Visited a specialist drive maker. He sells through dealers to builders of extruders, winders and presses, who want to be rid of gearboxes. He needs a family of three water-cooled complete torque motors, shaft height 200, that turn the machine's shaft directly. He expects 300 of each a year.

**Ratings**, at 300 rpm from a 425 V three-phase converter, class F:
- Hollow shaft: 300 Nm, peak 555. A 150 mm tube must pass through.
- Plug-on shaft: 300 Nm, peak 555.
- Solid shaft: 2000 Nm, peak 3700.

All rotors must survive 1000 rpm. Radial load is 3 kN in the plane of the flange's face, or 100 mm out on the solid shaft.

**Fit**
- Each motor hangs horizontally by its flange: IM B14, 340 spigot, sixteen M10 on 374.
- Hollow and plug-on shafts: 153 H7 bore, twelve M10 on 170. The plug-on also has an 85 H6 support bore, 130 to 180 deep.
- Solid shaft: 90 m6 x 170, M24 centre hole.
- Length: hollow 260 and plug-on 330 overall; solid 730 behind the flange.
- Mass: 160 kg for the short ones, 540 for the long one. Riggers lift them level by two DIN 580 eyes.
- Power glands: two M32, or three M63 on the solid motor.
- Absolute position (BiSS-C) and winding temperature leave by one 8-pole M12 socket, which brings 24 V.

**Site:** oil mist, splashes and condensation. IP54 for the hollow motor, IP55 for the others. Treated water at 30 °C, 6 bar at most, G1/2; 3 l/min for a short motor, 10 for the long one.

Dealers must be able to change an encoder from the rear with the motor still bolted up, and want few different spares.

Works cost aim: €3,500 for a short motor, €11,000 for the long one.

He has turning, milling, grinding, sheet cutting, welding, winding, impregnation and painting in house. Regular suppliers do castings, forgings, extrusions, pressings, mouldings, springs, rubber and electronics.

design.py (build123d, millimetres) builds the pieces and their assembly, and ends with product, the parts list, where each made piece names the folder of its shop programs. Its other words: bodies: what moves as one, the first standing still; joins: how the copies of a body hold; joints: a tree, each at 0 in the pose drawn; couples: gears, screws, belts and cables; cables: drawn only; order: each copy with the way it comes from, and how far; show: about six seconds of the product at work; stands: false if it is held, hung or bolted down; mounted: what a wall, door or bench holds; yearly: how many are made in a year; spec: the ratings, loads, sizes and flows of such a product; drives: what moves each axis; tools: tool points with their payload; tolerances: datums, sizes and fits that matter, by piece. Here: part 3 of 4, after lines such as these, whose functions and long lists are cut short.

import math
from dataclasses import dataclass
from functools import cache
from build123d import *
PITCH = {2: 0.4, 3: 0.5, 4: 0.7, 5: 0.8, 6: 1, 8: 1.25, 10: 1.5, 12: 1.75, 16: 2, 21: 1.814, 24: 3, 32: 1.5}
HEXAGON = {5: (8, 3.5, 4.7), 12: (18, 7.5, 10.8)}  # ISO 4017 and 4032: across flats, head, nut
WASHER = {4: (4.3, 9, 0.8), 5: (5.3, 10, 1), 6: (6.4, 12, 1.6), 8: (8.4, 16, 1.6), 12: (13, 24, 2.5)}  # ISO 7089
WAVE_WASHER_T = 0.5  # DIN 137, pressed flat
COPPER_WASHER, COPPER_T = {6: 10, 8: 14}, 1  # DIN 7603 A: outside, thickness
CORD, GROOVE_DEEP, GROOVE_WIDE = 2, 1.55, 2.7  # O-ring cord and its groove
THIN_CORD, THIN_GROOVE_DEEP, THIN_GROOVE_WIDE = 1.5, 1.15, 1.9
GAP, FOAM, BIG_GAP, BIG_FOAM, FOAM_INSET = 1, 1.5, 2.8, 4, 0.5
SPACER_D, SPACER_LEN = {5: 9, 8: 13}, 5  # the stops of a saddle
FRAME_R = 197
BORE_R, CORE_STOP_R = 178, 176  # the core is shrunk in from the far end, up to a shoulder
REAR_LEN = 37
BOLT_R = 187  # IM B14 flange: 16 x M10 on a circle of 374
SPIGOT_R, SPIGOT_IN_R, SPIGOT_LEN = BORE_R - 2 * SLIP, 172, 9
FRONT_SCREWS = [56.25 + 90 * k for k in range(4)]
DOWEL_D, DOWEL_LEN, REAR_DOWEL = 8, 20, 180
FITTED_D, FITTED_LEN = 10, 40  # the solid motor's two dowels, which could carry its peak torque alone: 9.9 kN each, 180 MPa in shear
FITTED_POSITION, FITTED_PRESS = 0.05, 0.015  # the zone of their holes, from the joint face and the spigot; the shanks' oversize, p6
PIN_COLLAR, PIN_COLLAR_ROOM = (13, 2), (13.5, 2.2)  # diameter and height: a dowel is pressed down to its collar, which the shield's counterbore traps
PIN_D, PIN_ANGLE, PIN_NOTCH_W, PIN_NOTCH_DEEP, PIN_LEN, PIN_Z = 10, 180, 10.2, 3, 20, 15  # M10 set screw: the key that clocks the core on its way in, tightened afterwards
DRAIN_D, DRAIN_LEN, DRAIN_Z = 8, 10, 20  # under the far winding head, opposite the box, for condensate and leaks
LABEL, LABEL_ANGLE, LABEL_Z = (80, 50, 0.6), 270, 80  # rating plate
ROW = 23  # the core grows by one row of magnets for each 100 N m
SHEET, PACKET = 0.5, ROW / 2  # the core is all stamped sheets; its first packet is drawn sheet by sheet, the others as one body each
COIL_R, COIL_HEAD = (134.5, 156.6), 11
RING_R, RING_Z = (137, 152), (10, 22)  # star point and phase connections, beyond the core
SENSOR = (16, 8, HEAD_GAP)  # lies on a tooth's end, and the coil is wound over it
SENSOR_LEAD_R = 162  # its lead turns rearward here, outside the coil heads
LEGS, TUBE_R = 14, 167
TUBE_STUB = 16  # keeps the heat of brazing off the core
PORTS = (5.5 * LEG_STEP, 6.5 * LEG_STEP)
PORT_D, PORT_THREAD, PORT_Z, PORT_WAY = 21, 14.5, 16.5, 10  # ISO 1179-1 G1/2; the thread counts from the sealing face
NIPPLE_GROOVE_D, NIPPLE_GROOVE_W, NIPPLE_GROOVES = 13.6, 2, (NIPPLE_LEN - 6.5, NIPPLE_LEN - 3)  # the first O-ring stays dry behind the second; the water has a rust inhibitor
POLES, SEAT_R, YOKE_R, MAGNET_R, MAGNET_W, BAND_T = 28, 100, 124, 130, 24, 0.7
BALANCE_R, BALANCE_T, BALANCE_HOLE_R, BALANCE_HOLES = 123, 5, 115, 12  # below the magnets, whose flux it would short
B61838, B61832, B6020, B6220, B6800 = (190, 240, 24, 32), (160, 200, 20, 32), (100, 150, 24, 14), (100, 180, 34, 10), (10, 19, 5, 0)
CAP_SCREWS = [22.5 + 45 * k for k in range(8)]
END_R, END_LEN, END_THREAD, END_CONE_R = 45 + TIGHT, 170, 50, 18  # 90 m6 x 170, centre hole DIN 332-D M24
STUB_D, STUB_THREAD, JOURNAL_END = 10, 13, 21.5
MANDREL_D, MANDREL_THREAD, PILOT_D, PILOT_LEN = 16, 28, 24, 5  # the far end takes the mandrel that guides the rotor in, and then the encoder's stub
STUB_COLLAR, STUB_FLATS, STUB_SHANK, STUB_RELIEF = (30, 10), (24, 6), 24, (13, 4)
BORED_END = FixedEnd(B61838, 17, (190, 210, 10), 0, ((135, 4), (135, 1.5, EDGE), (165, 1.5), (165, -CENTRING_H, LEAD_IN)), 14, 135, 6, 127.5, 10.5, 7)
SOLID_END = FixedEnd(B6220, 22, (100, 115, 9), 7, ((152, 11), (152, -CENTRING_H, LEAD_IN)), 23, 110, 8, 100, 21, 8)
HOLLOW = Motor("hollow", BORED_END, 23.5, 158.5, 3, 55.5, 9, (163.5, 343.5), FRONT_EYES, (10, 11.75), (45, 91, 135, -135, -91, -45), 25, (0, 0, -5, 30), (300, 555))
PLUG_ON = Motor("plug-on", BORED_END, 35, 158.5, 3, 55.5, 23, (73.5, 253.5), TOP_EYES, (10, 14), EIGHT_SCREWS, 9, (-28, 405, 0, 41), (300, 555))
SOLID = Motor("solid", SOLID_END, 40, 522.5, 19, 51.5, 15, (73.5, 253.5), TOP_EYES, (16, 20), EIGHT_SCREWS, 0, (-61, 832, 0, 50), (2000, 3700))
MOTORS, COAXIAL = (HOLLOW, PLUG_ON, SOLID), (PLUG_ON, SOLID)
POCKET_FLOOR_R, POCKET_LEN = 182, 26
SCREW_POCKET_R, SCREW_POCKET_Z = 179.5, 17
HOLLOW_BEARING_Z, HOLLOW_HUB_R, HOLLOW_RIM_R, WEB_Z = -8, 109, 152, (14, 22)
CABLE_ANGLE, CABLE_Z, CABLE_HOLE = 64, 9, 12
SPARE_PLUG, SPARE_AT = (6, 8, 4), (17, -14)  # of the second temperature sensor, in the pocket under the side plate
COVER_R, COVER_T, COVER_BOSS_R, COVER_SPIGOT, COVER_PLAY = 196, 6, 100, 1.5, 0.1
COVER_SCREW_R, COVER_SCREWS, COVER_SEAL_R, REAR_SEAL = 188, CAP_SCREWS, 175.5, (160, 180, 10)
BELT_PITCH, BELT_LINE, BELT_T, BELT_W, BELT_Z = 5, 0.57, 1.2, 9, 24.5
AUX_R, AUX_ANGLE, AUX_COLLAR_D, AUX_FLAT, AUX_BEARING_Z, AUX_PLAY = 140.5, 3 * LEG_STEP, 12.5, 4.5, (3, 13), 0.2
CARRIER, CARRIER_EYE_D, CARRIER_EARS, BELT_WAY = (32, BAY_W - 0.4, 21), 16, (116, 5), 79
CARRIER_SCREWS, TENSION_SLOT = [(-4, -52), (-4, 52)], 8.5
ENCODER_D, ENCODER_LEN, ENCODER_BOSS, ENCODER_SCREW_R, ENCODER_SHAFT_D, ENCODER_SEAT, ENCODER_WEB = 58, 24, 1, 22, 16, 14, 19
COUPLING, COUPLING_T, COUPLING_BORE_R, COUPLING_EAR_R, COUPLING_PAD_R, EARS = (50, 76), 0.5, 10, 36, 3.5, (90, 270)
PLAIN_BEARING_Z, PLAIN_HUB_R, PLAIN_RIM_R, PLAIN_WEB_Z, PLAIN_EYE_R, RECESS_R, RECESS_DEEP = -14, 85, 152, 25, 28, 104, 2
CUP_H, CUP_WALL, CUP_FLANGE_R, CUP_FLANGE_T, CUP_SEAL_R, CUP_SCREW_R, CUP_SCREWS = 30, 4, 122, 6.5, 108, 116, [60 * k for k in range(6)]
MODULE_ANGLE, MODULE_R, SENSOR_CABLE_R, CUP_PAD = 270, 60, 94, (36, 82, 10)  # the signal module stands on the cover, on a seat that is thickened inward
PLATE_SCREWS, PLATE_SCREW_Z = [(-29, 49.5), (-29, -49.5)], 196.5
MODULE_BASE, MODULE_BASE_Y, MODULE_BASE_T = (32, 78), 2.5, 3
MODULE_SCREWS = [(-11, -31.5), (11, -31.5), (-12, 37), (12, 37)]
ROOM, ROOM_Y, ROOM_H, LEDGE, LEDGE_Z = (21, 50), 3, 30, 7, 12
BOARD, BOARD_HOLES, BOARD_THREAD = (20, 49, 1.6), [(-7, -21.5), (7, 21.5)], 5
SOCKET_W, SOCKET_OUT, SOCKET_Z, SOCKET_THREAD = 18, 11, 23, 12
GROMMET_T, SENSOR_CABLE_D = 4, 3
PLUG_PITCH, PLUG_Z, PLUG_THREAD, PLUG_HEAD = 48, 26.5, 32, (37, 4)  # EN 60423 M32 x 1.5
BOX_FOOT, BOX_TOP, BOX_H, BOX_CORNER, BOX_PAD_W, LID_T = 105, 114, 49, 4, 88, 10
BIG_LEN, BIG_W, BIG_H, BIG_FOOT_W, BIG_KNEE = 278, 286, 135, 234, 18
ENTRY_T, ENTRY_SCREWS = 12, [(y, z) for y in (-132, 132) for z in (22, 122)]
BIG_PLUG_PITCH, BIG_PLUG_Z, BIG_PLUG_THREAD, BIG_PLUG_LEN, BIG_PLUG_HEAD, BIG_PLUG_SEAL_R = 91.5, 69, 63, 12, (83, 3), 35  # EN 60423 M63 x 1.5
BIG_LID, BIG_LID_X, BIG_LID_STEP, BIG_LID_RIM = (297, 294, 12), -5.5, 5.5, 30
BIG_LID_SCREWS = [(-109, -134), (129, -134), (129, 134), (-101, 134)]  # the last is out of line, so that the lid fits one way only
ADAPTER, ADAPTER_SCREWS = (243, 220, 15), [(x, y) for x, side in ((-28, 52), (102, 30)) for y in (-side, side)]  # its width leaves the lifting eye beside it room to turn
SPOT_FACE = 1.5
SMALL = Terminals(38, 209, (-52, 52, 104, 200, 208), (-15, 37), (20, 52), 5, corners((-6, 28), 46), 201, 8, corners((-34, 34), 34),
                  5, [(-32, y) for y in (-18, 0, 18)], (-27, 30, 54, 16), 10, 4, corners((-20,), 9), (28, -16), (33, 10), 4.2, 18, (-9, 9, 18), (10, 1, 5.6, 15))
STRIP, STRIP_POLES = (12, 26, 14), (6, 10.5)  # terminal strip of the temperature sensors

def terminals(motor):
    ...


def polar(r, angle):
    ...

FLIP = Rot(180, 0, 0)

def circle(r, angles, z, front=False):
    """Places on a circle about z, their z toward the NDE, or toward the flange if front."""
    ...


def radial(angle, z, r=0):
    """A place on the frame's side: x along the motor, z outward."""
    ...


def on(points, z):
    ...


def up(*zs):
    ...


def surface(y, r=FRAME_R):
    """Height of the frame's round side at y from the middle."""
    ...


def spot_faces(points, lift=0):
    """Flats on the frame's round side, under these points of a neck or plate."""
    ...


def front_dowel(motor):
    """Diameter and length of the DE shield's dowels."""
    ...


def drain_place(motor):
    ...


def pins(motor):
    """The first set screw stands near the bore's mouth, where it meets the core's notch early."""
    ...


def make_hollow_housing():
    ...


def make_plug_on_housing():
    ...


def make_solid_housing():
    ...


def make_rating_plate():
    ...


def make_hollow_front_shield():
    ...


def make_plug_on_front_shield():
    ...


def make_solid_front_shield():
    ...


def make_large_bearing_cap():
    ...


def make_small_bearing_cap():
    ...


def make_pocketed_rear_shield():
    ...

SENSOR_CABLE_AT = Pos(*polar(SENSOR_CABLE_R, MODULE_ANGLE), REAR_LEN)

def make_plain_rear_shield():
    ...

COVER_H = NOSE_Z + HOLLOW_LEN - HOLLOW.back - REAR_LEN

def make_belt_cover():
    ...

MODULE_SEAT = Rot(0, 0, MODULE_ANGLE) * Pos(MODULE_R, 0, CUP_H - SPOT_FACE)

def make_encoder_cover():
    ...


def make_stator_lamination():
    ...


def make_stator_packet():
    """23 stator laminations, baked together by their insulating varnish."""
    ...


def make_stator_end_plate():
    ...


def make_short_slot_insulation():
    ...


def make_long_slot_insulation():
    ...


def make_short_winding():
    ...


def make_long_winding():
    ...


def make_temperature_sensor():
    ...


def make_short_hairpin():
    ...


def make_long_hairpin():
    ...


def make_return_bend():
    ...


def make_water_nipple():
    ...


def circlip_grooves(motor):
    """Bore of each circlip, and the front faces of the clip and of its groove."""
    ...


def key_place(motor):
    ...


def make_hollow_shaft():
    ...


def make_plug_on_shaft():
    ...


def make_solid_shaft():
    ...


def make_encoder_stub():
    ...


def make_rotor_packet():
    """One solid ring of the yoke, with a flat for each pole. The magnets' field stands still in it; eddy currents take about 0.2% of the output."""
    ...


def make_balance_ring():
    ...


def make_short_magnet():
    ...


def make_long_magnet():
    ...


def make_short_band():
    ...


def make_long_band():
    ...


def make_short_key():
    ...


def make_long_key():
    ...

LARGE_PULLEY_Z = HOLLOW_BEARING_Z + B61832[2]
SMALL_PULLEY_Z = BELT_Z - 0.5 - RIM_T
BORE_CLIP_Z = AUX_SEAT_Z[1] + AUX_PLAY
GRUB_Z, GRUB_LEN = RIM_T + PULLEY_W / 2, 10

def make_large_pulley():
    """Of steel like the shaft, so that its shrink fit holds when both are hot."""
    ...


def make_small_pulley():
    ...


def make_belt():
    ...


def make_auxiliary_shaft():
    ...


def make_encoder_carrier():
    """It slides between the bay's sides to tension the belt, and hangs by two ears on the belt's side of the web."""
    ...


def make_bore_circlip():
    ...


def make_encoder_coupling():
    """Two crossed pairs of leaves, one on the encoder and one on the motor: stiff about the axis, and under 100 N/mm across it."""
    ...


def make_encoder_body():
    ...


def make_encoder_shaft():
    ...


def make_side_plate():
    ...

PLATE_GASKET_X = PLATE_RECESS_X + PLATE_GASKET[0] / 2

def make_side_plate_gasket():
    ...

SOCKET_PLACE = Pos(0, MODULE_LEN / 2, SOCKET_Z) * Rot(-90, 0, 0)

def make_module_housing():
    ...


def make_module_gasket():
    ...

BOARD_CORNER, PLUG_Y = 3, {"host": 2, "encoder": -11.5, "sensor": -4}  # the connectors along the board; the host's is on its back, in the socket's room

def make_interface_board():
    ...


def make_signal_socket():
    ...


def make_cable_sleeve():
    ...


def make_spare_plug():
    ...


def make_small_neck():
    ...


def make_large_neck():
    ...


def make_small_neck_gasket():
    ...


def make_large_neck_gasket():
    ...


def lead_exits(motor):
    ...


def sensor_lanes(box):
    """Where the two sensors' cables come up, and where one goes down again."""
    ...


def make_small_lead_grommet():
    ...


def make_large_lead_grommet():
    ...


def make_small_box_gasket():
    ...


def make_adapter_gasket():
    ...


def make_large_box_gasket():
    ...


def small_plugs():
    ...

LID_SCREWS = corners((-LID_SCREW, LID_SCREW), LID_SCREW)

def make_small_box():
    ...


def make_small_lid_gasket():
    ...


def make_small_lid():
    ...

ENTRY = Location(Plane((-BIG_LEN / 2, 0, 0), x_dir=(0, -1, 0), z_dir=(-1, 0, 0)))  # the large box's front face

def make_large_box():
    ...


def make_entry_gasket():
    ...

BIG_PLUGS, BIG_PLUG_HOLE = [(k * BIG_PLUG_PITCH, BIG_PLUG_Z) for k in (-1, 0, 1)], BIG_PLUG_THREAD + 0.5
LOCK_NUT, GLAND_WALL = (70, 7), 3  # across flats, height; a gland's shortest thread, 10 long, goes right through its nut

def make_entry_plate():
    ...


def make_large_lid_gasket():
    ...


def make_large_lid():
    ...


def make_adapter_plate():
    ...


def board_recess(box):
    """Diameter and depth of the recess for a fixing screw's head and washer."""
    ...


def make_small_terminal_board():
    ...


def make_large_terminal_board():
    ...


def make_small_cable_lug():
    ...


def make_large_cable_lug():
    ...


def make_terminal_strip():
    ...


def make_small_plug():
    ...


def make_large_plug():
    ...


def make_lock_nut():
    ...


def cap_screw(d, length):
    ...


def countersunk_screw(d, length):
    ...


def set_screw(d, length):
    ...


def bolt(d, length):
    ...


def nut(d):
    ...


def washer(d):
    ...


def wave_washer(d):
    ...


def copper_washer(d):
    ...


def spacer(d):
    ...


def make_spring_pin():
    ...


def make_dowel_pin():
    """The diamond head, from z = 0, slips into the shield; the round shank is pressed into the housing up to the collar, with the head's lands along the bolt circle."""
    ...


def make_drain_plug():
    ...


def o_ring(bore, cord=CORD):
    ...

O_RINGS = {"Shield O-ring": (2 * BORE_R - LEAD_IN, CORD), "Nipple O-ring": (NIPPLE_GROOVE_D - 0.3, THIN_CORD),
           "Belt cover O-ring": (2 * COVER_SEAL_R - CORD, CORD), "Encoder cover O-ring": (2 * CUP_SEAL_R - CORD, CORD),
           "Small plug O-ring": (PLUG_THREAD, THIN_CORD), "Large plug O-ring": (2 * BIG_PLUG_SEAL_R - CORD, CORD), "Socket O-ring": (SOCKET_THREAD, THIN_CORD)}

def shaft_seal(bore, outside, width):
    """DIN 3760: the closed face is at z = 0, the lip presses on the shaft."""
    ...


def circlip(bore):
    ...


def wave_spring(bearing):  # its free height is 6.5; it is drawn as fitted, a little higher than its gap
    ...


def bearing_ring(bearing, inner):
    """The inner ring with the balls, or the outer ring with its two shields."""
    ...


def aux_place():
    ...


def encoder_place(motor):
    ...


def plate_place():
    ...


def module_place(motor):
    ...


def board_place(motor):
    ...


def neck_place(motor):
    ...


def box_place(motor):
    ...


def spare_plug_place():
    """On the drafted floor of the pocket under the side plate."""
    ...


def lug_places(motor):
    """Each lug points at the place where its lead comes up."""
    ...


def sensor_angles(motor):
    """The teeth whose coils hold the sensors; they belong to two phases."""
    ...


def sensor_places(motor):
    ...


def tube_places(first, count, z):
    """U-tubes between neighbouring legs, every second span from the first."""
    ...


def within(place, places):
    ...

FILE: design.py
def frame_layout(motor):
    title, size = motor.name.capitalize(), "Long" if motor is SOLID else "Short"
    start, end, back = motor.core_start, motor.core_end, motor.back
    plain_end = motor in COAXIAL
    rear_bearing, bearing_z = (B6020, PLAIN_BEARING_Z) if plain_end else (B61832, HOLLOW_BEARING_Z)
    nipples = circle(TUBE_R, PORTS, end + TUBE_STUB)
    return {
        "housing": (f"{title} housing", up(motor.front)),
        "label": ("Rating plate", [radial(LABEL_ANGLE, motor.front + LABEL_Z)]),
        "sheets": ("Stator lamination", up(*[start + k * SHEET for k in range(round(PACKET / SHEET))])),
        "packets": ("Stator packet", up(*[start + k * PACKET for k in range(1, round(motor.core / PACKET))])),
        "drain": ("Drain plug", [Pos(0, 0, motor.front) * drain_place(motor)]),
        "pins": ("Core set screw", [radial(PIN_ANGLE, z, BORE_R - PIN_NOTCH_DEEP + PIN_LEN) for z in pins(motor)]),
        "end plates": ("Stator end plate", [Pos(0, 0, start) * Rot(180, 0, 0), *up(end)]),  # their gates face away from the core
        "insulation": (f"{size} slot insulation", up(start)),
        "winding": (f"{size} winding", up(start)),
        "sensors": ("Temperature sensor", sensor_places(motor)),
        "hairpins": (f"{size} hairpin", tube_places(7, LEGS // 2, start)),
        "bends": ("Return bend", tube_places(8, LEGS // 2 - 1, end + TUBE_STUB)),
        "nipples": ("Water nipple", nipples),
        "nipple rings": ("Nipple O-ring", [at * groove for groove in up(*NIPPLE_GROOVES) for at in nipples]),
        "front shield": (f"{title} front shield", up(0)),
        "front seal": ("Small shaft seal" if motor is SOLID else "Large shaft seal", up(motor.end.seal_z)),
        "front ring": ("Shield O-ring", up(motor.front + GROOVE_WIDE / 2)),
        "front dowels": ("Dowel pin" if motor is SOLID else "Spring pin", circle(BOLT_R, motor.dowels, motor.front - front_dowel(motor)[1] / 2)),
        "front screws": ({HOLLOW: "Screw M8x30", PLUG_ON: "Screw M8x25", SOLID: "Screw M8x40"}[motor], circle(BOLT_R, FRONT_SCREWS, motor.notch, front=True)),
        "fixed outer": ("6220 outer ring" if motor is SOLID else "61838 outer ring", up(motor.end.z)),
        "cap": ("Small bearing cap" if motor is SOLID else "Large bearing cap", up(motor.end.cap_z)),
        "cap washers": (f"Copper washer M{motor.end.screw}", circle(motor.end.screw_r, CAP_SCREWS, motor.end.screw_z)),
        "cap screws": ("Screw M8x45" if motor is SOLID else "Screw M6x40", circle(motor.end.screw_r, CAP_SCREWS, motor.end.screw_z, front=True)),
        "rear shield": ("Plain rear shield" if plain_end else "Pocketed rear shield", up(back)),
        "rear ring": ("Shield O-ring", up(back - GROOVE_WIDE / 2)),
        "rear dowel": ("Spring pin", circle(BOLT_R, [REAR_DOWEL], back - DOWEL_LEN / 2)),
        "rear screws": ("Screw M8x50" if plain_end else "Screw M8x30", circle(BOLT_R, motor.rear_screws, back + (REAR_LEN if plain_end else SCREW_POCKET_Z))),
        "floating outer": ("6020 outer ring" if plain_end else "61832 outer ring", up(back + bearing_z)),
        "spring": ("Small wave spring" if plain_end else "Large wave spring", up(back + bearing_z + rear_bearing[2])),
    }


def rotor_layout(motor):
    size, start = "Long" if motor is SOLID else "Short", motor.core_start
    clips = circlip_grooves(motor)
    parts = {
        "shaft": (f"{motor.name.capitalize()} shaft", up(0)),
        "key": (f"{size} key", [key_place(motor)]),
        "rotor packets": ("Rotor packet", up(*[start + k * ROW for k in range(motor.rows)])),
        "balance rings": ("Balance ring", up(start - BALANCE_T, motor.core_end)),
        "magnets": (f"{size} magnet", circle(0, [360 * k / POLES for k in range(POLES)], start)),
        "band": (f"{size} band", up(start)),
        "fixed inner": ("6220 inner ring" if motor is SOLID else "61838 inner ring", up(motor.end.z)),
        "front clip": ("Small circlip" if motor is SOLID else "Large circlip", up(clips[0][1])),
    }
    if motor is HOLLOW:
        parts["floating inner"] = "61832 inner ring", up(motor.back + HOLLOW_BEARING_Z)
        parts["large pulley"] = "Large pulley", up(motor.back + LARGE_PULLEY_Z)
    else:
        parts["floating inner"] = "6020 inner ring", up(motor.back + PLAIN_BEARING_Z)
        parts["rear clip"] = "Small circlip", up(clips[1][1])
        parts["stub"] = "Encoder stub", up(motor.back + JOURNAL_END)
    return {role: (piece, within(Rot(0, 0, motor.phase), places)) for role, (piece, places) in parts.items()}


def encoder_layout(motor):
    encoder, module, rear = encoder_place(motor), module_place(motor), Pos(0, 0, motor.back + REAR_LEN)
    parts = {
        "encoder": ("Encoder body", [encoder]),
        "encoder shaft": ("Encoder shaft", [encoder]),
        "centre screw": ("Screw M4x16", [encoder * Pos(0, 0, ENCODER_WEB)]),
        "coupling": ("Encoder coupling", [encoder]),
        "coupling screws": ("Screw M3x6", within(encoder, circle(ENCODER_SCREW_R, (0, 180), -COUPLING_T, front=True))),
        "ear screws": ("Screw M3x6", within(encoder, circle(COUPLING_EAR_R, EARS, 0))),
        "module gasket": ("Module gasket", [module * Pos(0, 0, -GAP)]),
        "module": ("Module housing", [module]),
        "module screws": ("Screw M3x8", within(module, on(MODULE_SCREWS, MODULE_BASE_T))),
        "socket": ("Signal socket", [module * SOCKET_PLACE]),
        "socket ring": ("Socket O-ring", [module * SOCKET_PLACE * Pos(0, 0, THIN_GROOVE_DEEP / 2)]),
        "board": ("Interface board", [board_place(motor)]),
        "board screws": ("Screw M2x5", within(board_place(motor), on(BOARD_HOLES, BOARD[2]))),
    }
    if motor in COAXIAL:
        return parts | {
            "cover": ("Encoder cover", [rear]),
            "cover ring": ("Encoder cover O-ring", [rear * Pos(0, 0, GROOVE_DEEP / 2)]),
            "cover screws": ("Screw M5x12", within(rear, circle(CUP_SCREW_R, CUP_SCREWS, CUP_FLANGE_T - SPOT_FACE))),
            "sleeves": ("Cable sleeve", [Pos(0, 0, motor.back - RECESS_DEEP - 1) * SENSOR_CABLE_AT]),
            "cover sleeve": ("Cable sleeve", [rear * MODULE_SEAT * Pos(0, 0, -1)]),
        }
    aux, plate, ear_z = aux_place(), plate_place(), WEB_Z[1] + CARRIER_EARS[1]
    return parts | {
        "cover": ("Belt cover", [rear]),
        "cover ring": ("Belt cover O-ring", [rear * Pos(0, 0, GROOVE_DEEP / 2)]),
        "cover screws": ("Countersunk screw M5x16", within(rear, circle(COVER_SCREW_R, COVER_SCREWS, COVER_T))),
        "rear seal": ("Rear shaft seal", [rear * Pos(0, 0, COVER_H) * FLIP]),
        "carrier": ("Encoder carrier", [aux]),
        "carrier washers": ("Washer M5", within(aux, on(CARRIER_SCREWS, ear_z))),
        "carrier screws": ("Screw M5x16", within(aux, on(CARRIER_SCREWS, ear_z + WASHER[5][2]))),
        "aux clip": ("Bore circlip", within(aux, up(BORE_CLIP_Z))),
        "aux shaft": ("Auxiliary shaft", [aux]),
        "aux inner": ("6800 inner ring", within(aux, up(*AUX_BEARING_Z))),
        "aux outer": ("6800 outer ring", within(aux, up(*AUX_BEARING_Z))),
        "small pulley": ("Small pulley", [aux * Pos(0, 0, SMALL_PULLEY_Z)]),
        "grub": ("Pulley set screw", [aux * radial(0, SMALL_PULLEY_Z + GRUB_Z, AUX_FLAT + GRUB_LEN)]),
        "belt": ("Belt", [Rot(0, 0, AUX_ANGLE) * Pos(0, 0, motor.back + BELT_Z)]),
        "sleeves": ("Cable sleeve", [radial(CABLE_ANGLE, motor.back + CABLE_Z, POCKET_FLOOR_R - 1)]),
        "spare plug": ("Spare plug", [spare_plug_place()]),
        "plate gasket": ("Side plate gasket", [plate * Pos(PLATE_GASKET_X, 0, 0)]),
        "plate": ("Side plate", [plate]),
        "plate screws": ("Screw M4x16", within(plate, on(PLATE_SCREWS, PLATE_SCREW_Z))),
    }


def box_layout(motor):
    box, neck_at, at = terminals(motor), neck_place(motor), box_place(motor)
    small = box is SMALL
    size, seat, shim, lugs = "Small" if small else "Large", box.floor - SPOT_FACE, WASHER[box.screw][2], lug_places(motor)
    board_top, rim = box.floor + box.board[3], BOX_H if small else BIG_H
    board_seat = board_top - board_recess(box)[1]
    parts = {
        "neck gasket": (f"{size} neck gasket", [neck_at * Pos(sum(box.foot) / 2, 0, 0)]),
        "spacers": (f"Spacer M{box.screw}", within(neck_at, spot_faces([*box.neck_screws, box.earth]))),
        "neck": (f"{size} neck", [neck_at]),
        "neck screws": ("Screw M5x20" if small else "Screw M8x25", within(neck_at, on(box.neck_screws, box.neck_screw_z))),
        "grommet": (f"{size} lead grommet", [neck_at * Pos(0, 0, box.plate[4] - GROMMET_T)]),
        "box gasket": (f"{size} box gasket", [at * Pos(0, 0, -(GAP if small else BIG_GAP))]),
        "box": (f"{size} box", [at]),
        "floor washers": (f"Washer M{box.screw}", within(at, on(box.floor_screws, seat))),
        "floor screws": ("Screw M5x16" if small else "Screw M8x25", within(at, on(box.floor_screws, seat + shim))),
        "earth washers": (f"Washer M{box.screw}", within(at, on([box.earth], seat) + on([box.earth], seat + shim))),
        "earth spring": (f"Wave washer M{box.screw}", within(at, on([box.earth], seat + 2 * shim))),
        "earth screw": ("Earth screw M5x35" if small else "Earth screw M8x70", within(at, on([box.earth], seat + 2 * shim + WAVE_WASHER_T))),
        "terminal board": (f"{size} terminal board", [at * Pos(0, 0, box.floor)]),
        "terminal washers": (f"Washer M{box.board_screw}", within(at, on(box.board_screws, board_seat))),
        "terminal screws": ("Screw M4x16" if small else "Screw M6x30", within(at, on(box.board_screws, board_seat + WASHER[box.board_screw][2]))),
        "studs": (f"{size} terminal stud", [at * stud * FLIP for stud in on(box.studs, box.floor + box.stud_recess)]),
        "stud washers": (f"Brass washer M{box.stud}", within(at, on(box.studs, board_top))),
        "stud nuts": (f"Brass nut M{box.stud}", within(at, on(box.studs, board_top + WASHER[box.stud][2]))),
        "lugs": (f"{size} cable lug", lugs),
        "lug springs": (f"Wave washer M{box.stud}", [lug * Pos(0, 0, box.lug[1]) for lug in lugs]),
        "lug nuts": (f"Brass nut M{box.stud}", [lug * Pos(0, 0, box.lug[1] + WAVE_WASHER_T) for lug in lugs]),
        "lid gasket": (f"{size} lid gasket", [at * Pos(0, 0, rim)]),
        "lid": (f"{size} lid", [at * Pos(0, 0, rim + GAP)]),
    }
    if motor in COAXIAL:
        parts["strip"] = "Terminal strip", within(at, on([box.strip], box.floor))
        parts["strip screw"] = "Screw M3x20", within(at, on([box.strip], box.floor + STRIP[2]))
    if small:
        return parts | {
            "plugs": ("Small plug", within(at, small_plugs())),
            "plug rings": ("Small plug O-ring", [at * plug * Pos(0, 0, THIN_GROOVE_DEEP / 2) for plug in small_plugs()]),
            "lid screws": ("Screw M4x16", within(at, on(LID_SCREWS, rim + GAP + LID_T / 2))),
        }
    adapter_z, lid_z, face = box.plate[4] + GAP, rim + GAP + BIG_LID[2], BIG_GAP + ENTRY_T
    return parts | {
        "adapter gasket": ("Adapter gasket", [neck_at * Pos(0, 0, box.plate[4])]),
        "adapter": ("Adapter plate", [neck_at * Pos(0, 0, adapter_z)]),
        "adapter screws": ("Countersunk screw M8x25", within(neck_at, on(ADAPTER_SCREWS, adapter_z + ADAPTER[2]))),
        "entry gasket": ("Entry gasket", [at * ENTRY]),
        "entry plate": ("Entry plate", [at * ENTRY * Pos(0, 0, BIG_GAP)]),
        "entry washers": ("Washer M8", within(at * ENTRY, on(ENTRY_SCREWS, face))),
        "entry screws": ("Screw M8x30", within(at * ENTRY, on(ENTRY_SCREWS, face + shim))),
        "plugs": ("Large plug", within(at * ENTRY, on(BIG_PLUGS, face))),
        "plug rings": ("Large plug O-ring", within(at * ENTRY, on(BIG_PLUGS, face + GROOVE_DEEP / 2))),
        "lock nuts": ("Lock nut", within(at * ENTRY, on(BIG_PLUGS, face - GLAND_WALL - LOCK_NUT[1]))),
        "lid washers": ("Washer M8", within(at, on(BIG_LID_SCREWS, lid_z))),
        "lid screws": ("Screw M8x30", within(at, on(BIG_LID_SCREWS, lid_z + shim))),
    }


PLACES, COPIES = {}, {}  # each piece's places on the floor; the names of the copies that play a role in a motor

for motor in MOTORS:
    for role, (piece, places) in (frame_layout(motor) | rotor_layout(motor) | encoder_layout(motor) | box_layout(motor)).items():
        known = PLACES.setdefault(piece, [])
        COPIES[motor, role] = [f"{piece}-{len(known) + k + 1}" for k in range(len(places))]
        known += within(motor.place, places)


def placed(piece, shape):
    return [place * shape for place in PLACES[piece]]


if __name__ == "__main__":
    assembly = Compound(children=[
        *placed("Hollow housing", make_hollow_housing()),  # Hollow housing
        *placed("Rating plate", make_rating_plate()),  # Rating plate
        *placed("Stator lamination", make_stator_lamination()),  # Stator lamination
        *placed("Stator packet", make_stator_packet()),  # Stator packet
        *placed("Stator end plate", make_stator_end_plate()),  # Stator end plate
        *placed("Short hairpin", make_short_hairpin()),  # Short hairpin
        *placed("Return bend", make_return_bend()),  # Return bend
        *placed("Water nipple", make_water_nipple()),  # Water nipple
        *placed("Hollow front shield", make_hollow_front_shield()),  # Hollow front shield
        *placed("Large bearing cap", make_large_bearing_cap()),  # Large bearing cap
        *placed("Pocketed rear shield", make_pocketed_rear_shield()),  # Pocketed rear shield
        *placed("Hollow shaft", make_hollow_shaft()),  # Hollow shaft
        *placed("Rotor packet", make_rotor_packet()),  # Rotor packet
        *placed("Balance ring", make_balance_ring()),  # Balance ring
        *placed("Large pulley", make_large_pulley()),  # Large pulley
        *placed("Encoder coupling", make_encoder_coupling()),  # Encoder coupling
        *placed("Module gasket", make_module_gasket()),  # Module gasket
        *placed("Module housing", make_module_housing()),  # Module housing
        *placed("Interface board", make_interface_board()),  # Interface board
        *placed("Belt cover", make_belt_cover()),  # Belt cover
        *placed("Encoder carrier", make_encoder_carrier()),  # Encoder carrier
        *placed("Auxiliary shaft", make_auxiliary_shaft()),  # Auxiliary shaft
        *placed("Small pulley", make_small_pulley()),  # Small pulley
        *placed("Side plate gasket", make_side_plate_gasket()),  # Side plate gasket
        *placed("Side plate", make_side_plate()),  # Side plate
        *placed("Small neck gasket", make_small_neck_gasket()),  # Small neck gasket
        *placed("Small neck", make_small_neck()),  # Small neck
        *placed("Small box gasket", make_small_box_gasket()),  # Small box gasket
        *placed("Small box", make_small_box()),  # Small box
        *placed("Small terminal board", make_small_terminal_board()),  # Small terminal board
        *placed("Small lid gasket", make_small_lid_gasket()),  # Small lid gasket
        *placed("Small lid", make_small_lid()),  # Small lid
        *placed("Plug-on housing", make_plug_on_housing()),  # Plug-on housing
        *placed("Plug-on front shield", make_plug_on_front_shield()),  # Plug-on front shield
        *placed("Plain rear shield", make_plain_rear_shield()),  # Plain rear shield
        *placed("Plug-on shaft", make_plug_on_shaft()),  # Plug-on shaft
        *placed("Encoder cover", make_encoder_cover()),  # Encoder cover
        *placed("Encoder stub", make_encoder_stub()),  # Encoder stub
        *placed("Solid housing", make_solid_housing()),  # Solid housing
        *placed("Long hairpin", make_long_hairpin()),  # Long hairpin
        *placed("Solid front shield", make_solid_front_shield()),  # Solid front shield
        *placed("Small bearing cap", make_small_bearing_cap()),  # Small bearing cap
        *placed("Solid shaft", make_solid_shaft()),  # Solid shaft
        *placed("Large neck gasket", make_large_neck_gasket()),  # Large neck gasket
        *placed("Large neck", make_large_neck()),  # Large neck
        *placed("Large box gasket", make_large_box_gasket()),  # Large box gasket
        *placed("Large box", make_large_box()),  # Large box
        *placed("Large terminal board", make_large_terminal_board()),  # Large terminal board
        *placed("Large lid gasket", make_large_lid_gasket()),  # Large lid gasket
        *placed("Large lid", make_large_lid()),  # Large lid
        *placed("Adapter gasket", make_adapter_gasket()),  # Adapter gasket
        *placed("Adapter plate", make_adapter_plate()),  # Adapter plate
        *placed("Entry gasket", make_entry_gasket()),  # Entry gasket
        *placed("Entry plate", make_entry_plate()),  # Entry plate
        *placed("Small lead grommet", make_small_lead_grommet()),  # Small lead grommet
        *placed("Large lead grommet", make_large_lead_grommet()),  # Large lead grommet
        *placed("Short slot insulation", make_short_slot_insulation()),  # Short slot insulation
        *placed("Short winding", make_short_winding()),  # Short winding
        *placed("Temperature sensor", make_temperature_sensor()),  # Temperature sensor
        *placed("Nipple O-ring", o_ring(*O_RINGS["Nipple O-ring"])),  # Nipple O-ring
        *placed("Large shaft seal", shaft_seal(*BORED_END.seal)),  # Large shaft seal
        *placed("Shield O-ring", o_ring(*O_RINGS["Shield O-ring"])),  # Shield O-ring
        *placed("61838 outer ring", bearing_ring(B61838, inner=False)),  # 61838 outer ring
        *placed("61832 outer ring", bearing_ring(B61832, inner=False)),  # 61832 outer ring
        *placed("Large wave spring", wave_spring(B61832)),  # Large wave spring
        *placed("Short key", make_short_key()),  # Short key
        *placed("Short magnet", make_short_magnet()),  # Short magnet
        *placed("Short band", make_short_band()),  # Short band
        *placed("61838 inner ring", bearing_ring(B61838, inner=True)),  # 61838 inner ring
        *placed("Large circlip", circlip(B61838[0])),  # Large circlip
        *placed("61832 inner ring", bearing_ring(B61832, inner=True)),  # 61832 inner ring
        *placed("Encoder body", make_encoder_body()),  # Encoder body
        *placed("Encoder shaft", make_encoder_shaft()),  # Encoder shaft
        *placed("Signal socket", make_signal_socket()),  # Signal socket
        *placed("Belt cover O-ring", o_ring(*O_RINGS["Belt cover O-ring"])),  # Belt cover O-ring
        *placed("Rear shaft seal", shaft_seal(*REAR_SEAL)),  # Rear shaft seal
        *placed("6800 inner ring", bearing_ring(B6800, inner=True)),  # 6800 inner ring
        *placed("6800 outer ring", bearing_ring(B6800, inner=False)),  # 6800 outer ring
        *placed("Belt", make_belt()),  # Belt
        *placed("Small terminal stud", bolt(5, 25)),  # Small terminal stud
        *placed("Small cable lug", make_small_cable_lug()),  # Small cable lug
        *placed("Small plug", make_small_plug()),  # Small plug
        *placed("6020 outer ring", bearing_ring(B6020, inner=False)),  # 6020 outer ring
        *placed("Small wave spring", wave_spring(B6020)),  # Small wave spring
        *placed("6020 inner ring", bearing_ring(B6020, inner=True)),  # 6020 inner ring
        *placed("Small circlip", circlip(B6020[0])),  # Small circlip
        *placed("Encoder cover O-ring", o_ring(*O_RINGS["Encoder cover O-ring"])),  # Encoder cover O-ring
        *placed("Terminal strip", make_terminal_strip()),  # Terminal strip
        *placed("Long slot insulation", make_long_slot_insulation()),  # Long slot insulation
        *placed("Long winding", make_long_winding()),  # Long winding
        *placed("Small shaft seal", shaft_seal(*SOLID_END.seal)),  # Small shaft seal
        *placed("6220 outer ring", bearing_ring(B6220, inner=False)),  # 6220 outer ring
        *placed("Long key", make_long_key()),  # Long key
        *placed("Long magnet", make_long_magnet()),  # Long magnet
        *placed("Long band", make_long_band()),  # Long band
        *placed("6220 inner ring", bearing_ring(B6220, inner=True)),  # 6220 inner ring
        *placed("Large terminal stud", bolt(12, 50)),  # Large terminal stud
        *placed("Large cable lug", make_large_cable_lug()),  # Large cable lug
        *placed("Large plug", make_large_plug()),  # Large plug
        *placed("Lock nut", make_lock_nut()),  # Lock nut
        *placed("Small plug O-ring", o_ring(*O_RINGS["Small plug O-ring"])),  # Small plug O-ring
        *placed("Large plug O-ring", o_ring(*O_RINGS["Large plug O-ring"])),  # Large plug O-ring
        *placed("Socket O-ring", o_ring(*O_RINGS["Socket O-ring"])),  # Socket O-ring
        *placed("Cable sleeve", make_cable_sleeve()),  # Cable sleeve
        *placed("Spare plug", make_spare_plug()),  # Spare plug
        *placed("Core set screw", set_screw(PIN_D, PIN_LEN)),  # Core set screw
        *placed("Spring pin", make_spring_pin()),  # Spring pin
        *placed("Dowel pin", make_dowel_pin()),  # Dowel pin
        *placed("Drain plug", make_drain_plug()),  # Drain plug
        *placed("Bore circlip", make_bore_circlip()),  # Bore circlip
        *placed("Screw M8x30", cap_screw(8, 30)),  # Screw M8x30
        *placed("Screw M6x40", cap_screw(6, 40)),  # Screw M6x40
        *placed("Screw M4x16", cap_screw(4, 16)),  # Screw M4x16
        *placed("Screw M3x6", cap_screw(3, 6)),  # Screw M3x6
        *placed("Screw M3x8", cap_screw(3, 8)),  # Screw M3x8
        *placed("Screw M2x5", cap_screw(2, 5)),  # Screw M2x5
        *placed("Countersunk screw M5x16", countersunk_screw(5, 16)),  # Countersunk screw M5x16
        *placed("Washer M4", washer(4)),  # Washer M4
        *placed("Pulley set screw", set_screw(4, GRUB_LEN)),  # Pulley set screw
        *placed("Screw M5x20", cap_screw(5, 20)),  # Screw M5x20
        *placed("Washer M5", washer(5)),  # Washer M5
        *placed("Screw M5x16", cap_screw(5, 16)),  # Screw M5x16
        *placed("Earth screw M5x35", cap_screw(5, 35)),  # Earth screw M5x35
        *placed("Brass nut M5", nut(5)),  # Brass nut M5
        *placed("Screw M8x25", cap_screw(8, 25)),  # Screw M8x25
        *placed("Screw M8x50", cap_screw(8, 50)),  # Screw M8x50
        *placed("Screw M5x12", cap_screw(5, 12)),  # Screw M5x12
        *placed("Screw M3x20", cap_screw(3, 20)),  # Screw M3x20
        *placed("Screw M8x40", cap_screw(8, 40)),  # Screw M8x40
        *placed("Screw M8x45", cap_screw(8, 45)),  # Screw M8x45
        *placed("Washer M8", washer(8)),  # Washer M8
        *placed("Earth screw M8x70", cap_screw(8, 70)),  # Earth screw M8x70
        *placed("Screw M6x30", cap_screw(6, 30)),  # Screw M6x30
        *placed("Brass nut M12", nut(12)),  # Brass nut M12
        *placed("Brass washer M5", washer(5)),  # Brass washer M5
        *placed("Brass washer M12", washer(12)),  # Brass washer M12
        *placed("Countersunk screw M8x25", countersunk_screw(8, 25)),  # Countersunk screw M8x25
        *placed("Washer M6", washer(6)),  # Washer M6
        *placed("Wave washer M5", wave_washer(5)),  # Wave washer M5
        *placed("Wave washer M8", wave_washer(8)),  # Wave washer M8
        *placed("Wave washer M12", wave_washer(12)),  # Wave washer M12
        *placed("Copper washer M6", copper_washer(6)),  # Copper washer M6
        *placed("Copper washer M8", copper_washer(8)),  # Copper washer M8
        *placed("Spacer M5", spacer(5)),  # Spacer M5
        *placed("Spacer M8", spacer(8)),  # Spacer M8
    ])


# ---- The product
def named(motor, *roles):
    return [copy for role in roles for copy in COPIES.get((motor, role), [])]


def one(motor, role):
    return COPIES[motor, role][0]


def point(motor, place, at=(0, 0, 0)):
    return [round(v, 3) for v in (motor.place * place * Pos(*at)).position]


def way(motor, place=Pos(), along=(0, 0, 1)):
    whole = motor.place * place
    return [round(v, 6) for v in ((whole * Pos(*along)).position - whole.position).normalized()]


def made(material, finish):
    return {"material": material, "finish": finish}


def bought(name, finish, material, grams, **more):
    return {"bought": name, "finish": finish, "material": material, "grams": grams, **more}


def thread(male, d, start, end, pitch=None):
    return {"male": male, "d": d, "pitch": pitch or PITCH[d], "from": list(start), "to": list(end)}


PAINT, STEEL, RUBBER = "#c9cacc paint", "steel", "black rubber"
MADE = {
    **dict.fromkeys(["Hollow housing", "Plug-on housing", "Solid housing", "Pocketed rear shield", "Plain rear shield"], made("cast iron", PAINT)),
    **dict.fromkeys(["Hollow front shield", "Plug-on front shield", "Solid front shield"], made("cast iron", "#e0e1e2 paint")),
    "Adapter plate": made("structural steel S355", PAINT),
    **dict.fromkeys(["Hollow shaft", "Plug-on shaft", "Solid shaft", "Large bearing cap", "Small bearing cap", "Balance ring", "Large pulley"], made("steel C45", STEEL)),
    "Encoder stub": made("steel C45", STEEL) | {"threads": [thread(True, MANDREL_D, (0, 0, -PILOT_LEN - STUB_RELIEF[1]), (0, 0, -STUB_SHANK))]},
    **dict.fromkeys(["Stator lamination", "Stator packet"], made("electrical steel M400-50A", STEEL)),  # their varnish is clear
    **dict.fromkeys(["Short winding", "Long winding"], made("copper winding", "copper")),  # 425 V, class F
    "Rotor packet": made("structural steel S355", "blackened steel"),
    **dict.fromkeys(["Short hairpin", "Long hairpin", "Return bend", "Water nipple", "Auxiliary shaft"], made("stainless steel 316", "stainless steel")),
    **dict.fromkeys(["Encoder cover", "Small box", "Large box"], made("aluminium A356", PAINT)),
    **dict.fromkeys(["Belt cover", "Side plate", "Module housing", "Small neck", "Large neck", "Small lid", "Large lid", "Entry plate"], made("aluminium 6061-T6", PAINT)),
    **dict.fromkeys(["Small pulley", "Encoder carrier"], made("aluminium 6061-T6", "aluminium")),
    **dict.fromkeys(["Small terminal board", "Large terminal board"], made("PBT-GF30 V0", "#d8d4c8 plastic")),  # glass-filled polyester, which resists tracking
    "Stator end plate": made("PPS-GF40", "#4a4038 plastic"),  # bears 200 C
    **dict.fromkeys(["Small neck gasket", "Large neck gasket", "Small box gasket", "Large box gasket", "Adapter gasket", "Entry gasket", "Small lid gasket", "Large lid gasket",
                     "Side plate gasket", "Module gasket"], made("foam", RUBBER)),  # closed-cell nitrile sponge, which bears oil mist
    **dict.fromkeys(["Small lead grommet", "Large lead grommet"], made("rubber NBR", RUBBER)),
    "Encoder coupling": made("stainless spring steel 301", "stainless steel"),
    "Rating plate": made("stainless steel 304", "stainless steel"),
    "Interface board": made("FR4", "green plastic"),
}
ENCODER = "absolute multi-turn encoder 5 V 0.6 W, 22 bit, BiSS-C, to 115 C, hollow shaft 10"
PATCH = "with locking patch"  # DIN 267-28, all round: it locks and seals the thread
BOUGHT = {
    **{name: {"bought": f"ISO4762 {name.split()[-1]} {PATCH}", "finish": "zinc steel"} for name in PLACES if name.startswith("Screw")},
    "Screw M8x40": {"bought": f"ISO4762 M8x40 class 12.9 {PATCH}", "finish": "blackened steel"},  # four at 28 kN hold 3100 N m by friction, 1.55 x the solid motor's rated torque
    **{name: {"bought": f"ISO4762 {name.split()[-1]}", "finish": "zinc steel"} for name in PLACES if name.startswith("Earth screw")},
    **{name: {"bought": f"DIN137 {name.split()[-1]}"} for name in PLACES if name.startswith("Wave washer")},
    **{f"Copper washer M{d}": bought(f"sealing washer DIN 7603 A, {d} x {outside} x {COPPER_T}", "copper", "copper", {6: 0.4, 8: 0.9}[d]) for d, outside in COPPER_WASHER.items()},
    **{f"Spacer M{d}": bought(f"distance sleeve {WASHER[d][0]} x {outside} x {SPACER_LEN}", "zinc steel", "steel", 2) for d, outside in SPACER_D.items()},
    **{name: {"bought": f"ISO7089 {name.split()[-1]}"} for name in PLACES if name.startswith("Washer")},
    **{f"Brass washer M{d}": {"bought": f"ISO7089 M{d}", "finish": "brass", "material": "brass"} for d in HEXAGON},
    **{f"Brass nut M{d}": {"bought": f"ISO4032 M{d}", "finish": "brass", "material": "brass"} for d in HEXAGON},
    "Small terminal stud": {"bought": "ISO4017 M5x25", "finish": "brass", "material": "brass"},
    "Large terminal stud": {"bought": "ISO4017 M12x50", "finish": "brass", "material": "brass"},  # its nuts take 15.5 N m; the contact is nut to lug to nut
    **{name: {"bought": f"ISO10642 {name.split()[-1]} {PATCH}", "finish": "zinc steel"} for name in PLACES if name.startswith("Countersunk")},
    "Core set screw": {"bought": f"ISO4026 M10x{PIN_LEN} {PATCH}", "finish": "zinc steel"},
    "Pulley set screw": {"bought": f"ISO4026 M4x{GRUB_LEN} {PATCH}"},
    "Spring pin": bought(f"slotted spring pin ISO 8752, {DOWEL_D} x {DOWEL_LEN}", "blackened steel", "spring steel", 5),
    "Dowel pin": bought(f"hardened diamond locating pin, shank {FITTED_D} p6, collar {PIN_COLLAR[0]} x {PIN_COLLAR[1]}, head {FITTED_D} e7, {FITTED_LEN} long", STEEL, "bearing steel 100Cr6", 22),
    "Drain plug": bought(f"porous drain and breather plug M{DRAIN_D}, IP55, {PATCH} as thread lock", "brass", "sintered bronze", 3, threads=[thread(True, DRAIN_D, (0, 0, 0), (0, 0, -DRAIN_LEN))]),
    "Bore circlip": bought("circlip DIN 472 19 x 1", "blackened steel", "spring steel", 0.8, flexible=True),
    **{name: {"bought": f"ORING {bore:g}x{cord:g}", "material": "rubber EPDM" if name.startswith("Nipple") else "rubber NBR"} for name, (bore, cord) in O_RINGS.items()},
    **{f"6800 {side} ring": {"bought": "BEARING 6800"} for side in ("inner", "outer")},
    **{f"{name} {side} ring": bought(f"deep-groove ball bearing {name}-2Z/C3, {size[0]} x {size[1]} x {size[2]}, greased for life", STEEL, "bearing steel 100Cr6", grams / 2)  # half the mass to each ring
       for name, size, grams in (("61838", B61838, 2250), ("61832", B61832, 1250), ("6020", B6020, 1250), ("6220", B6220, 3150)) for side in ("inner", "outer")},
    "Large shaft seal": bought("radial shaft seal 190 x 210 x 10, metal-cased, NBR lip", STEEL, "rubber NBR", 70),
    "Small shaft seal": bought("radial shaft seal 100 x 115 x 9, metal-cased, NBR lip", STEEL, "rubber NBR", 30),
    "Rear shaft seal": bought("radial shaft seal 160 x 180 x 10, NBR", RUBBER, "rubber NBR", 65),
    "Large circlip": bought("circlip DIN 471 190 x 4", "blackened steel", "spring steel", 210, flexible=True),
    "Small circlip": bought("circlip DIN 471 100 x 3", "blackened steel", "spring steel", 54, flexible=True),
    "Large wave spring": bought("bearing preload wave spring washer 199 x 187, 9 waves, 600 N at 4", "blackened steel", "spring steel", 24, flexible=True),
    "Small wave spring": bought("bearing preload wave spring washer 149 x 137, 7 waves, 540 N at 4", "blackened steel", "spring steel", 18, flexible=True),
    "Short key": bought("parallel key DIN 6885 A 18 x 11 x 63", STEEL, "steel C45", 92),
    "Long key": bought("parallel key DIN 6885 A 18 x 11, cut to 431", STEEL, "steel C45", 665),
    "Short magnet": bought("NdFeB magnet N42SH, 3 bread-loaf tiles 23 x 24 x 6", "nickel", "NdFeB", 72),
    "Long magnet": bought("NdFeB magnet N42SH, 19 bread-loaf tiles 23 x 24 x 6", "nickel", "NdFeB", 456),
    "Short band": bought("glass-fibre banding tape with epoxy resin, wound 0.7 thick", "#c8c79a plastic", "glass fibre tape", 85),
    "Long band": bought("glass-fibre banding tape with epoxy resin, wound 0.7 thick, long", "#c8c79a plastic", "glass fibre tape", 475),
    "Short slot insulation": bought("aramid insulating tape 0.3 for slot liners and phase separators, with slot wedges, class F", "#efe6c8 plastic", "aramid paper", 110),
    "Long slot insulation": bought("aramid insulating tape 0.3 for slot liners and phase separators, with slot wedges, class F, long", "#efe6c8 plastic", "aramid paper", 620),
    "Temperature sensor": bought("winding temperature sensor Pt1000, head and sheathed lead with reinforced insulation for 600 V to IEC 61800-5-1, tested at 4 kV", "white plastic", "ceramic", 1),
    "Belt": bought("toothed belt HTD 670-5M-9", RUBBER, "rubber CR", 24),
    "Encoder body": bought(ENCODER, "aluminium", "aluminium", 170, threads=[thread(False, 3, (x, 0, 0), (x, 0, 8)) for x in (-ENCODER_SCREW_R, ENCODER_SCREW_R)]),
    "Encoder shaft": bought(ENCODER, STEEL, "stainless steel", 30),
    "Signal socket": bought("M12 panel socket, 8 poles, 30 V 2 A, IP67, thread M12 x 1", "nickel", "zinc", 14, threads=[thread(True, SOCKET_THREAD, (0, 0, 0), (0, 0, -10), 1)]),
    "Cable sleeve": bought(f"rubber cable grommet sleeve for a hole of {CABLE_HOLE}", RUBBER, "rubber CR", 1),
    "Spare plug": bought("2-pole plug housing on an adhesive pad", "white plastic", "PA6 V0", 1),
    "Terminal strip": bought("covered terminal strip, 4 poles 1.5 mm2, 1000 V", "white plastic", "PA6 V0", 9),
    "Small cable lug": bought("crimp ring lug DIN 46234, 2.5 to 6 mm2, M5", "tin", "copper", 1.6),
    "Large cable lug": bought("tubular cable lug DIN 46235, 50 mm2, M12", "tin", "copper", 38),
    "Small plug": bought("slotted blanking plug M32 x 1.5", PAINT, "brass", 40, threads=[thread(True, PLUG_THREAD, (0, 0, 0), (0, 0, -9))]),
    "Large plug": bought("slotted blanking plug M63 x 1.5", PAINT, "brass", 210, threads=[thread(True, BIG_PLUG_THREAD, (0, 0, 0), (0, 0, -BIG_PLUG_LEN), 1.5)]),
    "Lock nut": bought("gland lock nut M63 x 1.5", "nickel", "brass", 65, threads=[thread(False, BIG_PLUG_THREAD, (0, 0, 0), (0, 0, LOCK_NUT[1]), 1.5)]),
}
TURNING = ("encoder shaft", "centre screw")


def joins(motor):
    def each(role, other, how):
        return [[copy, other, how] for copy in named(motor, role)]
    housing_copy, shaft_copy, sheets, hairpins = one(motor, "housing"), one(motor, "shaft"), named(motor, "sheets", "packets"), named(motor, "hairpins")
    bends, plates = named(motor, "bends"), named(motor, "end plates")
    found = [
        *[[sheet, housing_copy, "press"] for sheet in sheets],  # shrunk in
        *[[a, b, "glue"] for a, b in zip([plates[0], *sheets], [*sheets, plates[1]])],  # bonding varnish
        *each("hairpins", sheets[-1], "glue"),  # by heat-conducting resin, drawn in after the brazing
        *[[bend, hairpins[k + side], "solder"] for k, bend in enumerate(bends) for side in (0, 1)],
        *[[nipple, hairpin, "solder"] for nipple, hairpin in zip(named(motor, "nipples"), (hairpins[-1], hairpins[0]))],
        *each("insulation", sheets[-1], "glue"), *each("winding", one(motor, "insulation"), "glue"), *each("sensors", one(motor, "winding"), "glue"),  # impregnating resin
        *each("label", housing_copy, "glue"), *each("front dowels", housing_copy, "press"), *each("rear dowel", housing_copy, "press"),
        *each("front seal", one(motor, "front shield"), "press"), *each("rear seal", one(motor, "cover"), "press"),
        *[join for role in ("rotor packets", "balance rings", "fixed inner", "floating inner", "large pulley") for join in each(role, shaft_copy, "press")],
        *each("magnets", one(motor, "rotor packets"), "glue"), *each("band", one(motor, "magnets"), "glue"),
        *each("sleeves", one(motor, "rear shield"), "press"), *each("cover sleeve", one(motor, "cover"), "press"), *each("grommet", one(motor, "neck"), "press"),
        *each("module gasket", one(motor, "module"), "glue"), *each("spare plug", one(motor, "rear shield"), "glue"),  # self-adhesive
    ]
    return found + (each("aux inner", one(motor, "aux shaft"), "press") + each("plate gasket", one(motor, "plate"), "glue") if motor is HOLLOW else [])


def assembly_order(motor):
    """Stator, rear shield, rotor with its front shield, encoder, terminal box.

    A fixture guides the rotor against the magnets' pull, by a mandrel that passes through the rear shield's eye: it is screwed into the shaft's far end, or lies in the hollow shaft's bore."""
    front, rear, top = way(motor, FLIP), way(motor), way(motor, neck_place(motor))
    span = motor.back + 60

    def put(copies, side=None, travel=60):
        copies = named(motor, *copies.split(", ")) if isinstance(copies, str) else copies
        return [{"put": copies, **({"from": side, "travel": travel} if side else {})}] if copies else []

    def singly(copies, side, travel):
        return [step for copy in copies for step in put([copy], side, travel)]

    def wound(role):
        return [{"put": [copy], "in_place": "wound"} for copy in named(motor, role)]

    def aside(name, steps, side, travel):
        return [{"group": f"{motor.name} {name}", "steps": steps}, {"put": [f"@{motor.name} {name}"], "from": side, "travel": travel}]

    sheets, plates, rings = named(motor, "sheets", "packets"), named(motor, "end plates"), named(motor, "balance rings")
    core = [*put(sheets[:1]), *singly(sheets[1:], rear, 20), *put(plates[:1], front, 20), *put(plates[1:], rear, 20),
            *put("hairpins", front, motor.core + 20), *put("bends, nipples", rear, 20)]
    stator = [*core, *wound("insulation"), *put("sensors", rear, 40), *wound("winding"), *put("nipple rings", rear, 20)]
    rotor = [*put("shaft"), *put(rings[1:], front, span + END_LEN), *put("key", way(motor, Rot(0, 0, motor.phase) * key_place(motor)), 20),
             *singly(named(motor, "rotor packets")[::-1], front, span + END_LEN), *put(rings[:1], front, span + END_LEN)]
    rotor += [*put("magnets", front, span + END_LEN), *wound("band"),
              *put("cap", front, 80 + END_LEN), *put("fixed inner, fixed outer", front, 80 + END_LEN), *put("front clip", front, 40 + END_LEN),
              *put("floating inner, floating outer", rear, 90), *put("rear clip", rear, 60),
              *aside("front shield", [*put("front shield"), *put("front seal", front, 20), *put("front ring", rear, 30)], front, 80 + END_LEN),
              *put("cap washers", front, 30), *put("cap screws", front, 70)]
    encoder = [*put("encoder, encoder shaft"), *put("coupling", way(motor, encoder_place(motor) * FLIP), 20), *put("coupling screws", way(motor, encoder_place(motor) * FLIP), 20)]
    out = way(motor, encoder_place(motor))
    fit_encoder = [*aside("encoder", encoder, out, 40), *put("ear screws, centre screw", out, 40)]
    shield = [*put("rear shield"), *put("spring", front, 50), *put("rear ring", front, 30), *put("sleeves", way(motor, radial(CABLE_ANGLE, 0)) if motor is HOLLOW else rear, 30)]
    if motor is HOLLOW:
        pairs = list(zip(named(motor, "aux inner"), named(motor, "aux outer")))
        spindle = [*put("aux shaft"), *put(list(pairs[0]), front, 30), *put(list(pairs[1]), rear, 30)]
        carrier = [*put("carrier"), *aside("spindle", spindle, rear, 40), *put("aux clip", rear, 20), *fit_encoder,
                   *aside("pulley", [*put("small pulley"), *put("grub", way(motor, aux_place() * radial(0, 0)), 25)], rear, 30)]
        finish = [*aside("carrier", carrier, rear, 70), *put("carrier washers", rear, 30), *put("carrier screws", rear, 40), *put("large pulley", rear, 60), *wound("belt"),
                  *aside("cover", [*put("cover"), *put("rear seal", rear, 20), *put("cover ring", front, 10)], rear, 30), *put("cover screws", rear, 30)]
        side = way(motor, plate_place())
        finish += [*put("spare plug", side, 30), *aside("plate", [*put("plate"), *put("plate gasket", way(motor, plate_place() * FLIP), 30)], side, 30), *put("plate screws", side, 30)]
    else:
        finish = [*put("stub", rear, 60), *fit_encoder, *aside("cover", [*put("cover"), *put("cover ring", front, 10), *put("cover sleeve", rear, 20)], rear, 50), *put("cover screws", rear, 40)]
    outward, inward = way(motor, module_place(motor)), way(motor, module_place(motor) * FLIP)
    along = way(motor, module_place(motor) * SOCKET_PLACE)
    module = [*put("module"), *put("socket ring", along, 20), *put("socket", along, 20), *put("board", inward, 20), *put("board screws, module gasket", inward, 20)]
    finish += [*aside("module", module, outward, 30), *put("module screws", outward, 40)]
    tall = 150 if motor is SOLID else 60
    board = [*put("terminal board"), *put("studs", way(motor, neck_place(motor) * FLIP), 50), *put("stud washers", top, 40), *put("stud nuts", top, 40)]
    earth = named(motor, "earth washers")
    box = [step for role in ("neck gasket", "spacers", "neck", "neck screws", "grommet", "adapter gasket", "adapter", "adapter screws", "box gasket", "box") for step in put(role, top, 50)]
    box += [*put(named(motor, "floor washers") + earth[:1], top, tall), *put(earth[1:], top, tall), *put("earth spring", top, tall), *put("floor screws, earth screw", top, tall + 50),
            *aside("terminals", board, top, tall)]
    box += [step for role in ("terminal washers", "terminal screws", "strip", "strip screw", "lugs", "lug springs", "lug nuts") for step in put(role, top, tall)]
    if motor is SOLID:
        entry = [*put("entry plate"), *put("plug rings", front, 20), *put("plugs", front, 40), *put("lock nuts", rear, 20)]
        box += [*put("entry gasket", front, 20), *aside("entry", entry, front, 30), *put("entry washers", front, 20), *put("entry screws", front, 40)]
    else:
        box += [step for role in ("plug rings", "plugs") for step in put(role, way(motor, neck_place(motor) * small_plugs()[0]), 20)]
    box += [step for role in ("lid gasket", "lid", "lid washers", "lid screws") for step in put(role, top, 40)]
    steps = [*put("housing"), *put("pins, drain", way(motor, radial(PIN_ANGLE, 0)), 30), *aside("stator", stator, rear, span), *put("front dowels", front, 30), *put("rear dowel", rear, 20),
             *aside("rear shield", shield, rear, 90), *put("rear screws", rear, 60), *aside("rotor", rotor, front, span), *put("front screws", front, 50),
             *finish, *box, *put("label", way(motor, radial(LABEL_ANGLE, 0)), 5)]
    return aside("motor", steps, [0, 0, 1], 600)


# Electrics, for each motor:
# - power: 425 V three-phase from the converter to studs U, V, W; 23 A rated and 51 A peak on 4 mm2 leads (short motors), 153 A and 340 A on 50 mm2 (long motor);
#   the star point lies in the connection ring; the earth screw on the box floor goes straight into the housing; fuses and overload trip are the converter's
# - 24 V 0.1 A comes by the signal socket to the interface board, which makes 5 V 0.2 A for the encoder
# - encoder: six-core cable to the board, which passes its BiSS-C clock and data pairs on to the socket, so that the converter reads it directly
# - one Pt1000 goes by the board to two pins of its own in the socket, apart from the 24 V circuit; the spare ends on a plug under the side plate (hollow motor) or on the strip
#   in the terminal box; the sensors' reinforced insulation and sheaths are the protective separation from the winding
# - there is no brake; safe torque-off and the stop button cut the converter's output
CORE_D, HOST_PLUG_H = 1, 8
# The hollow motor's encoder cable and two sensor cables keep to the corner of the bay, clear of the spring coupling: each one's place beside it, and in the sleeve
BAY_LANES = [((17.6, -40.2), (3.2, 0)), ((18.1, -43.2), (1.5, 2.8)), ((20.9, -40.7), (-1.6, 2.3))]
BAY_LEAN, SLEEVE_STRAIGHT = (0.3, 0.1, 1), 5


def cables(motor):
    def via(place, at, along):
        return ["frame", point(motor, place, at), way(motor, place, along)]

    def around(r, angle, z, along):
        """along: outward, round, and toward the NDE; z from the housing's far end."""
        return via(Rot(0, 0, angle), (r, 0, motor.back + z), along)

    def cable(d, finish, *through):
        return {"d": d, "finish": finish, "through": list(through)}

    def sensor_cable(*through):
        return cable(SENSOR_CABLE_D, "white rubber", *through)

    box, neck_at, module, encoder = terminals(motor), neck_place(motor), module_place(motor), encoder_place(motor)
    _, thickness, barrel, length = box.lug
    board_z, rise = LEDGE_Z - BOARD[2], (0, 0, 1)
    found = []
    for (x, y), lug, colour in zip(lead_exits(motor), lug_places(motor), ("brown", "black", "grey")):
        end = (length, 0, (barrel - thickness) / 2)
        reach = (neck_at.inverse() * lug * Pos(*end)).position
        turn_z = reach.Z - math.hypot(reach.X - x, reach.Y - y)
        found.append(cable(box.lead_d, f"{colour} rubber", via(neck_at, (x, y, surface(y, RING_R[1])), rise), via(neck_at, (x, y, turn_z), rise), via(lug, end, (-1, 0, 0))))
    for k, colour in enumerate(("red", "black", "green", "yellow", "grey", "pink", "white", "brown")):
        pin = 2 * k - 7
        found.append(cable(CORE_D, f"{colour} rubber", via(module * SOCKET_PLACE, (pin / 2, 0, -10), (0, 0, -1)), via(module, (pin, ROOM_Y + PLUG_Y["host"] + 4, SOCKET_Z + 2), (0, -1, 0)),
                           via(module, (pin, ROOM_Y + PLUG_Y["host"], LEDGE_Z + HOST_PLUG_H), (0, 0, -1)), via(module, (pin, ROOM_Y + PLUG_Y["host"], LEDGE_Z), (0, 0, -1))))
    to_encoder, to_sensor = (via(module, (0, ROOM_Y + PLUG_Y[name], board_z), rise) for name in ("encoder", "sensor"))
    sensors = [via(place, (SENSOR[0] / 2, 0, SENSOR[2] / 2), (1, 0, 0.3)) for place in sensor_places(motor)]
    head_z = COIL_HEAD - motor.gap
    if motor is HOLLOW:
        sleeve = radial(CABLE_ANGLE, motor.back + CABLE_Z, POCKET_FLOOR_R - 1)
        lanes = [[via(aux_place(), (*beside, 0), BAY_LEAN), via(sleeve, (*inside, -SLEEVE_STRAIGHT), rise), via(sleeve, (*inside, 0), rise)] for beside, inside in BAY_LANES]
        found.append(cable(3, "black rubber", via(encoder, (0, ENCODER_D / 2, 12), (0, 1, 0)), around(149.5, 62, -10, (1, -0.4, 0.5)), *lanes[0], to_encoder))
        to_spare = [around(191, CABLE_ANGLE + 2, SPARE_AT[0] - 4.5, (0, 1, 0.6)), via(spare_plug_place(), (0, SPARE_PLUG[1] / 2, SPARE_PLUG[2] / 2), (0, -1, 0))]
        for k, (sensor, angle, lane, end) in enumerate(zip(sensors, sensor_angles(motor), lanes[1:], ([to_sensor], to_spare))):
            found.append(sensor_cable(sensor, around(SENSOR_LEAD_R, angle, head_z, rise), around(155 + 2 * k, 60.5 + 2.5 * k, -20, rise), *lane, *end))
        return found
    (x, y), strip_z = box.strip, box.base + box.floor + STRIP[2] / 2
    *lanes, down = sensor_lanes(box)
    for sensor, angle, lane, side in zip(sensors[::-1], sensor_angles(motor)[::-1], lanes, (-1, 1)):
        found.append(sensor_cable(sensor, around(SENSOR_LEAD_R, angle, head_z, rise), around(SENSOR_LEAD_R, 0.9 * angle, head_z + 12, (0, side, 1)), via(neck_at, (*lane, BORE_R), rise),
                                  via(neck_at, (*lane, box.base + box.floor - 2), rise), via(neck_at, (x - STRIP[0] / 2, y + side * sum(STRIP_POLES) / 2, strip_z), (1, 0, 0))))
    found.append(sensor_cable(via(neck_at, (x - STRIP[0] / 2, y + sum(STRIP_POLES) / 2, strip_z + 3), (-1, 0, 0)), via(neck_at, (*down, box.base + box.floor - 2), (0, 0, -1)),
                              via(neck_at, (*down, BORE_R), (0, 0, -1)), around(150, -9, head_z + 19, (-1, -0.3, 0.4)), around(120, -30, -4, (-0.3, -1, 0.2)), around(102, -70, 2, (-0.2, -1, 0.1)),
                              around(SENSOR_CABLE_R, MODULE_ANGLE, PLAIN_WEB_Z - 3, rise), around(SENSOR_CABLE_R, MODULE_ANGLE, REAR_LEN + 2, rise),
                              via(module, (2, 0, -CUP_PAD[2] - GAP - 1), rise), via(module, (2, 0, -GAP), rise), to_sensor))
    found.append(cable(3, "black rubber", via(encoder, (*polar(ENCODER_D / 2, MODULE_ANGLE), 12), (*polar(1, MODULE_ANGLE), 0)),
                       via(module, (-2, 0, -CUP_PAD[2] - GAP - 1), rise), via(module, (-2, 0, -GAP), rise), to_encoder))
    return found


def port_mouths(motor):
    if motor is HOLLOW:
        return [point(motor, radial(angle, motor.back + PORT_Z, FRAME_R - 4)) for angle in PORTS]
    return [point(motor, at) for at in circle(TUBE_R, PORTS, motor.back + REAR_LEN - 4)]


def dowel_tolerances(joint_z, inward, spigot_r):
    """The solid motor's dowel holes are drilled and reamed in the set-up that cuts the joint face and the spigot."""
    holes = [[*(round(v, 3) for v in polar(BOLT_R, angle)), joint_z + inward * FITTED_LEN / 4] for angle in SOLID.dowels]
    return {"datums": [[BOLT_R, 0, joint_z], [spigot_r, 0, joint_z + 2 * SPIGOT_LEN / 3], holes[0]],
            "features": [{"at": at, "d": FITTED_D, "size": "H7", "position": FITTED_POSITION} for at in holes]}


RADIAL_LOAD, LOAD_Z = 3000, -100
